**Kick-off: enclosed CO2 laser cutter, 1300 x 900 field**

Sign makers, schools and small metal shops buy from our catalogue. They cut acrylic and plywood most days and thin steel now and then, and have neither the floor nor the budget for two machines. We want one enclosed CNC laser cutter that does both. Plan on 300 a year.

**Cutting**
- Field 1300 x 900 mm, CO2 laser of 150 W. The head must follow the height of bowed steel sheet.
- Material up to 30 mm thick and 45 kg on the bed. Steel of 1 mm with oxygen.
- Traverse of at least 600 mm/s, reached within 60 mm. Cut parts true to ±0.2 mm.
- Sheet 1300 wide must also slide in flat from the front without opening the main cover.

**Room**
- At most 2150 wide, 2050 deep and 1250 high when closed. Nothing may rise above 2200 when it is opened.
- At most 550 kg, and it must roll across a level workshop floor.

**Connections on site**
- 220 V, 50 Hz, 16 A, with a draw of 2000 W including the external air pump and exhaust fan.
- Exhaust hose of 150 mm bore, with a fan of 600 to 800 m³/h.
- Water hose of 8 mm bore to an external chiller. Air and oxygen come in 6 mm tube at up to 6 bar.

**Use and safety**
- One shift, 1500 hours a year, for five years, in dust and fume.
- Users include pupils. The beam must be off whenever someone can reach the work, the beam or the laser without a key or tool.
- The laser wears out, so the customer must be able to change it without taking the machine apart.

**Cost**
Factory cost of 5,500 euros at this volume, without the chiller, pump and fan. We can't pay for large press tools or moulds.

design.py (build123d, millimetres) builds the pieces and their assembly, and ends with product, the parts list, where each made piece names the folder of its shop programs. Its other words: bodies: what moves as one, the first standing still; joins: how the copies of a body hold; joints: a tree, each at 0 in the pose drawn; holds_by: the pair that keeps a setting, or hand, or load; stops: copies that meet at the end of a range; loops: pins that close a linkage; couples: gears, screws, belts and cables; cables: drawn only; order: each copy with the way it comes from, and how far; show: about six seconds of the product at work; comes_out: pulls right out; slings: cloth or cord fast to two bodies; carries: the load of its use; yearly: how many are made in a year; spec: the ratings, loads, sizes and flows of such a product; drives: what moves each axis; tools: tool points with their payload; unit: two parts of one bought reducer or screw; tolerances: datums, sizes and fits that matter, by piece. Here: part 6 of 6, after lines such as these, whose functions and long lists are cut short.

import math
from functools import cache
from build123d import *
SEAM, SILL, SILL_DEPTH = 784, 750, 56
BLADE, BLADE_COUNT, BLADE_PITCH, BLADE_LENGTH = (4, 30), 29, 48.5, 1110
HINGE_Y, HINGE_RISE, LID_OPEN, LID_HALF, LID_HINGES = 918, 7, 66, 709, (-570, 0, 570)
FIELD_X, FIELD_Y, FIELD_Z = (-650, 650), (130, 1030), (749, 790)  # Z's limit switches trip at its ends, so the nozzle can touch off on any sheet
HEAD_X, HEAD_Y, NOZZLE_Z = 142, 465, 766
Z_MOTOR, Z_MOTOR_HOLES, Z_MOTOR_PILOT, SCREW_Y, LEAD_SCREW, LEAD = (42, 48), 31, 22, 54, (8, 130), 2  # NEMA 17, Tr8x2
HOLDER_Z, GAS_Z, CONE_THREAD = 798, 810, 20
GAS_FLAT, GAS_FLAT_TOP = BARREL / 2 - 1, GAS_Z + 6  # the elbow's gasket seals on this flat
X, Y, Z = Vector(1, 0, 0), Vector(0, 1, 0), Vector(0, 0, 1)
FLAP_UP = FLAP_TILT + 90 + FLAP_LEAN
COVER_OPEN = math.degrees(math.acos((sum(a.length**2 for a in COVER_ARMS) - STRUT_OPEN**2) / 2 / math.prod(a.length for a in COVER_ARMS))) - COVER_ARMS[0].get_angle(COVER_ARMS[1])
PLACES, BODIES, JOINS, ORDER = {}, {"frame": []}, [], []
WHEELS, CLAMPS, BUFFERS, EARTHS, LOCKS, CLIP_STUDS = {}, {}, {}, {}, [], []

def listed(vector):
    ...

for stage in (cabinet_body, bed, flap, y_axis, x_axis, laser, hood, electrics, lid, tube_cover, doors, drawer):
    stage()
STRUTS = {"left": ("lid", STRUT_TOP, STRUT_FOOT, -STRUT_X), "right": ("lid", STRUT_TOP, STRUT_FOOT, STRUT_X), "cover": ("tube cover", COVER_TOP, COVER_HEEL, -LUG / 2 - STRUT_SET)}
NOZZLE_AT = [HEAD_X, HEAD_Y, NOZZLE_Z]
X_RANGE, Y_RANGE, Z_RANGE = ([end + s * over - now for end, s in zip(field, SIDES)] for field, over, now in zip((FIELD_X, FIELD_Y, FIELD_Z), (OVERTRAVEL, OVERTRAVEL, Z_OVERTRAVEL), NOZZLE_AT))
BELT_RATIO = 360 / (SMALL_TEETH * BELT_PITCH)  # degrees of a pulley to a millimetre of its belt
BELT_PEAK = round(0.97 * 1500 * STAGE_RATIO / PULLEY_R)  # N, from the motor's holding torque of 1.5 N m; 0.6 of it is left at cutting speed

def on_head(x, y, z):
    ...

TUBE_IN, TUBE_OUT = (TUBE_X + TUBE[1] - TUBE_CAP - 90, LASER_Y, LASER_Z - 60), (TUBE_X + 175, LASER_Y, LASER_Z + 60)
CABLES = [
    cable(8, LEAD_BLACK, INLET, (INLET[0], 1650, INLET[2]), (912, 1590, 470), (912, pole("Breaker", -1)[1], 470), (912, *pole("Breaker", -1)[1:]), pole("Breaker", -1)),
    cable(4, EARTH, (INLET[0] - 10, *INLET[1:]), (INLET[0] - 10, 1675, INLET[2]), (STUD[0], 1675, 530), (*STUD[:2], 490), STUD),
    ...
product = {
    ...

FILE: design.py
    "stops": [
        *[{"joint": "y", "at": end, "between": [buffer, WHEELS[unit]["block"]]} for end, buffer, unit in zip(Y_RANGE, BUFFERS["y"], ("y right idler", "y shaft"))],
        *[{"joint": "x", "at": end, "between": [buffer, WHEELS[unit]["block"]]} for end, buffer, unit in zip(X_RANGE, BUFFERS["x"], ("x idler", "x shaft"))],
        {"joint": "z", "at": Z_RANGE[0], "between": ["Slide-1", "Z stop screw, thread lock-1"]},
        {"joint": "z", "at": Z_RANGE[1], "between": ["Lens barrel-1", "Head block-1"]},
        {"joint": "lid", "at": 0, "between": ["Strut rod-1", "Strut tube-1"]},
        {"joint": "lid", "at": LID_OPEN, "between": ["Lid side rail-2", BUFFERS["lid"]]},
        {"joint": "tube cover", "at": 0, "between": ["Tube cover-1", "Hood rear-1"]},
        {"joint": "tube cover", "at": COVER_OPEN, "between": ["Cover strut rod-1", "Cover strut tube-1"]},
        {"joint": "flap", "at": 0, "between": ["Flap-1", f"Blade-{BLADE_COUNT // 2 + 1}"]},
        {"joint": "flap", "at": FLAP_UP, "between": ["Flap-1", "Front panel-1"]},
        {"joint": "drawer", "at": 0, "between": ["Drawer front-1", "Front panel-1"]},
    ],
    "loops": [{"between": [f"{name} strut rod", "frame"], "at": listed(foot + X * x), "axis": [1, 0, 0]} for name, (_, _, foot, x) in STRUTS.items()],
    "couples": [
        {"follows": "x shaft", "drive": "x", "ratio": -BELT_RATIO, "between": [WHEELS["x shaft"]["long"], CLAMPS["x"][0]], "belt": "X belt-1"},
        {"follows": "x idler", "drive": "x shaft", "between": [WHEELS["x idler"]["long"], WHEELS["x shaft"]["long"]], "belt": "X belt-1"},
        {"follows": "y shaft", "drive": "y", "ratio": -BELT_RATIO, "between": [WHEELS["y shaft"]["long"], CLAMPS["right"][0]], "belt": "Y belt-2"},
        {"follows": "y left idler", "drive": "y shaft", "between": [WHEELS["y left idler"]["long"], WHEELS["y left"]["long"]], "belt": "Y belt-1"},
        {"follows": "y right idler", "drive": "y shaft", "between": [WHEELS["y right idler"]["long"], WHEELS["y shaft"]["long"]], "belt": "Y belt-2"},
        *[{"follows": f"{a} rotor", "drive": f"{a} shaft", "between": [WHEELS[f"{a} shaft"]["small"], WHEELS[f"{a} shaft"]["large"]], "belt": WHEELS[f"{a} shaft"]["belt"]} for a in "xy"],
        {"follows": "z screw", "drive": "z", "ratio": -360 / LEAD, "between": ["Lead screw-1", "Lead nut-1"], "unit": True},
    ],
    "drives": [
        *[{"joint": a, "by": WHEELS[f"{a} shaft"]["motor"], "rated": round(0.6 * BELT_PEAK), "peak": BELT_PEAK, "speed": 667} for a in "yx"],
        {"joint": "z", "by": ["Z motor-1", "Lead screw-1"], "rated": 200, "peak": 400, "speed": 40},
    ],
    "tools": [{"on": "Nozzle-1", "at": NOZZLE_AT, "payload_kg": 0}],
    "slings": [["Left X chain-1", "gantry", "carriage"], ["Right X chain-1", "gantry", "carriage"], ["Y chain-1", "frame", "gantry"]],
    "cables": CABLES,
    "order": ORDER,
    "carries": [{"on": [f"Blade-{k + 1}" for k in range(BLADE_COUNT)], "newtons": 500}],
    "show": [
        {"move": {"x": FIELD_X[0] + 100 - HEAD_X, "y": FIELD_Y[0] + 60 - HEAD_Y, "z": FIELD_Z[1] - 1 - NOZZLE_Z, "flap": FLAP_UP}, "seconds": 1},
        {"move": {"z": SILL + 2 - NOZZLE_Z}, "seconds": 1},
        {"move": {"x": FIELD_X[1] - 100 - HEAD_X}, "seconds": 1.7, "steady": True},
        {"move": {"y": FIELD_Y[1] - 100 - HEAD_Y}, "seconds": 1.2, "steady": True},
        {"move": {"x": 0, "y": 0}, "seconds": 1, "steady": True},
        {"move": {"z": 0}, "seconds": 0.4},
        {"move": {"lid": LID_OPEN, "drawer": 300}, "seconds": 1.2},
        {"move": {"lid": 0, "drawer": 0}, "seconds": 1},
        {"move": {"flap": 0}, "seconds": 0.5},
    ],
    # With the head screwed on and set square, the dowel holes are reamed through both plates at once.
    "tolerances": {"together": [["Head plate", "Carriage plate"]]},
    "spec": {"grams": 450000, "volts": 220, "watts": 2000, "flows": [
        {"of": "air", "bar": 6, "in": list(on_head(-GAS_FLAT - 10, 0, GAS_Z + 12)), "out": list(on_head(0, 0, NOZZLE_Z + 1)), "bore": 1.4},
        {"of": "water", "bar": 1, "in": listed(Vector(TUBE_IN) + Z * 3), "out": listed(Vector(TUBE_OUT) - Z * 3), "bore": 5}]},
}
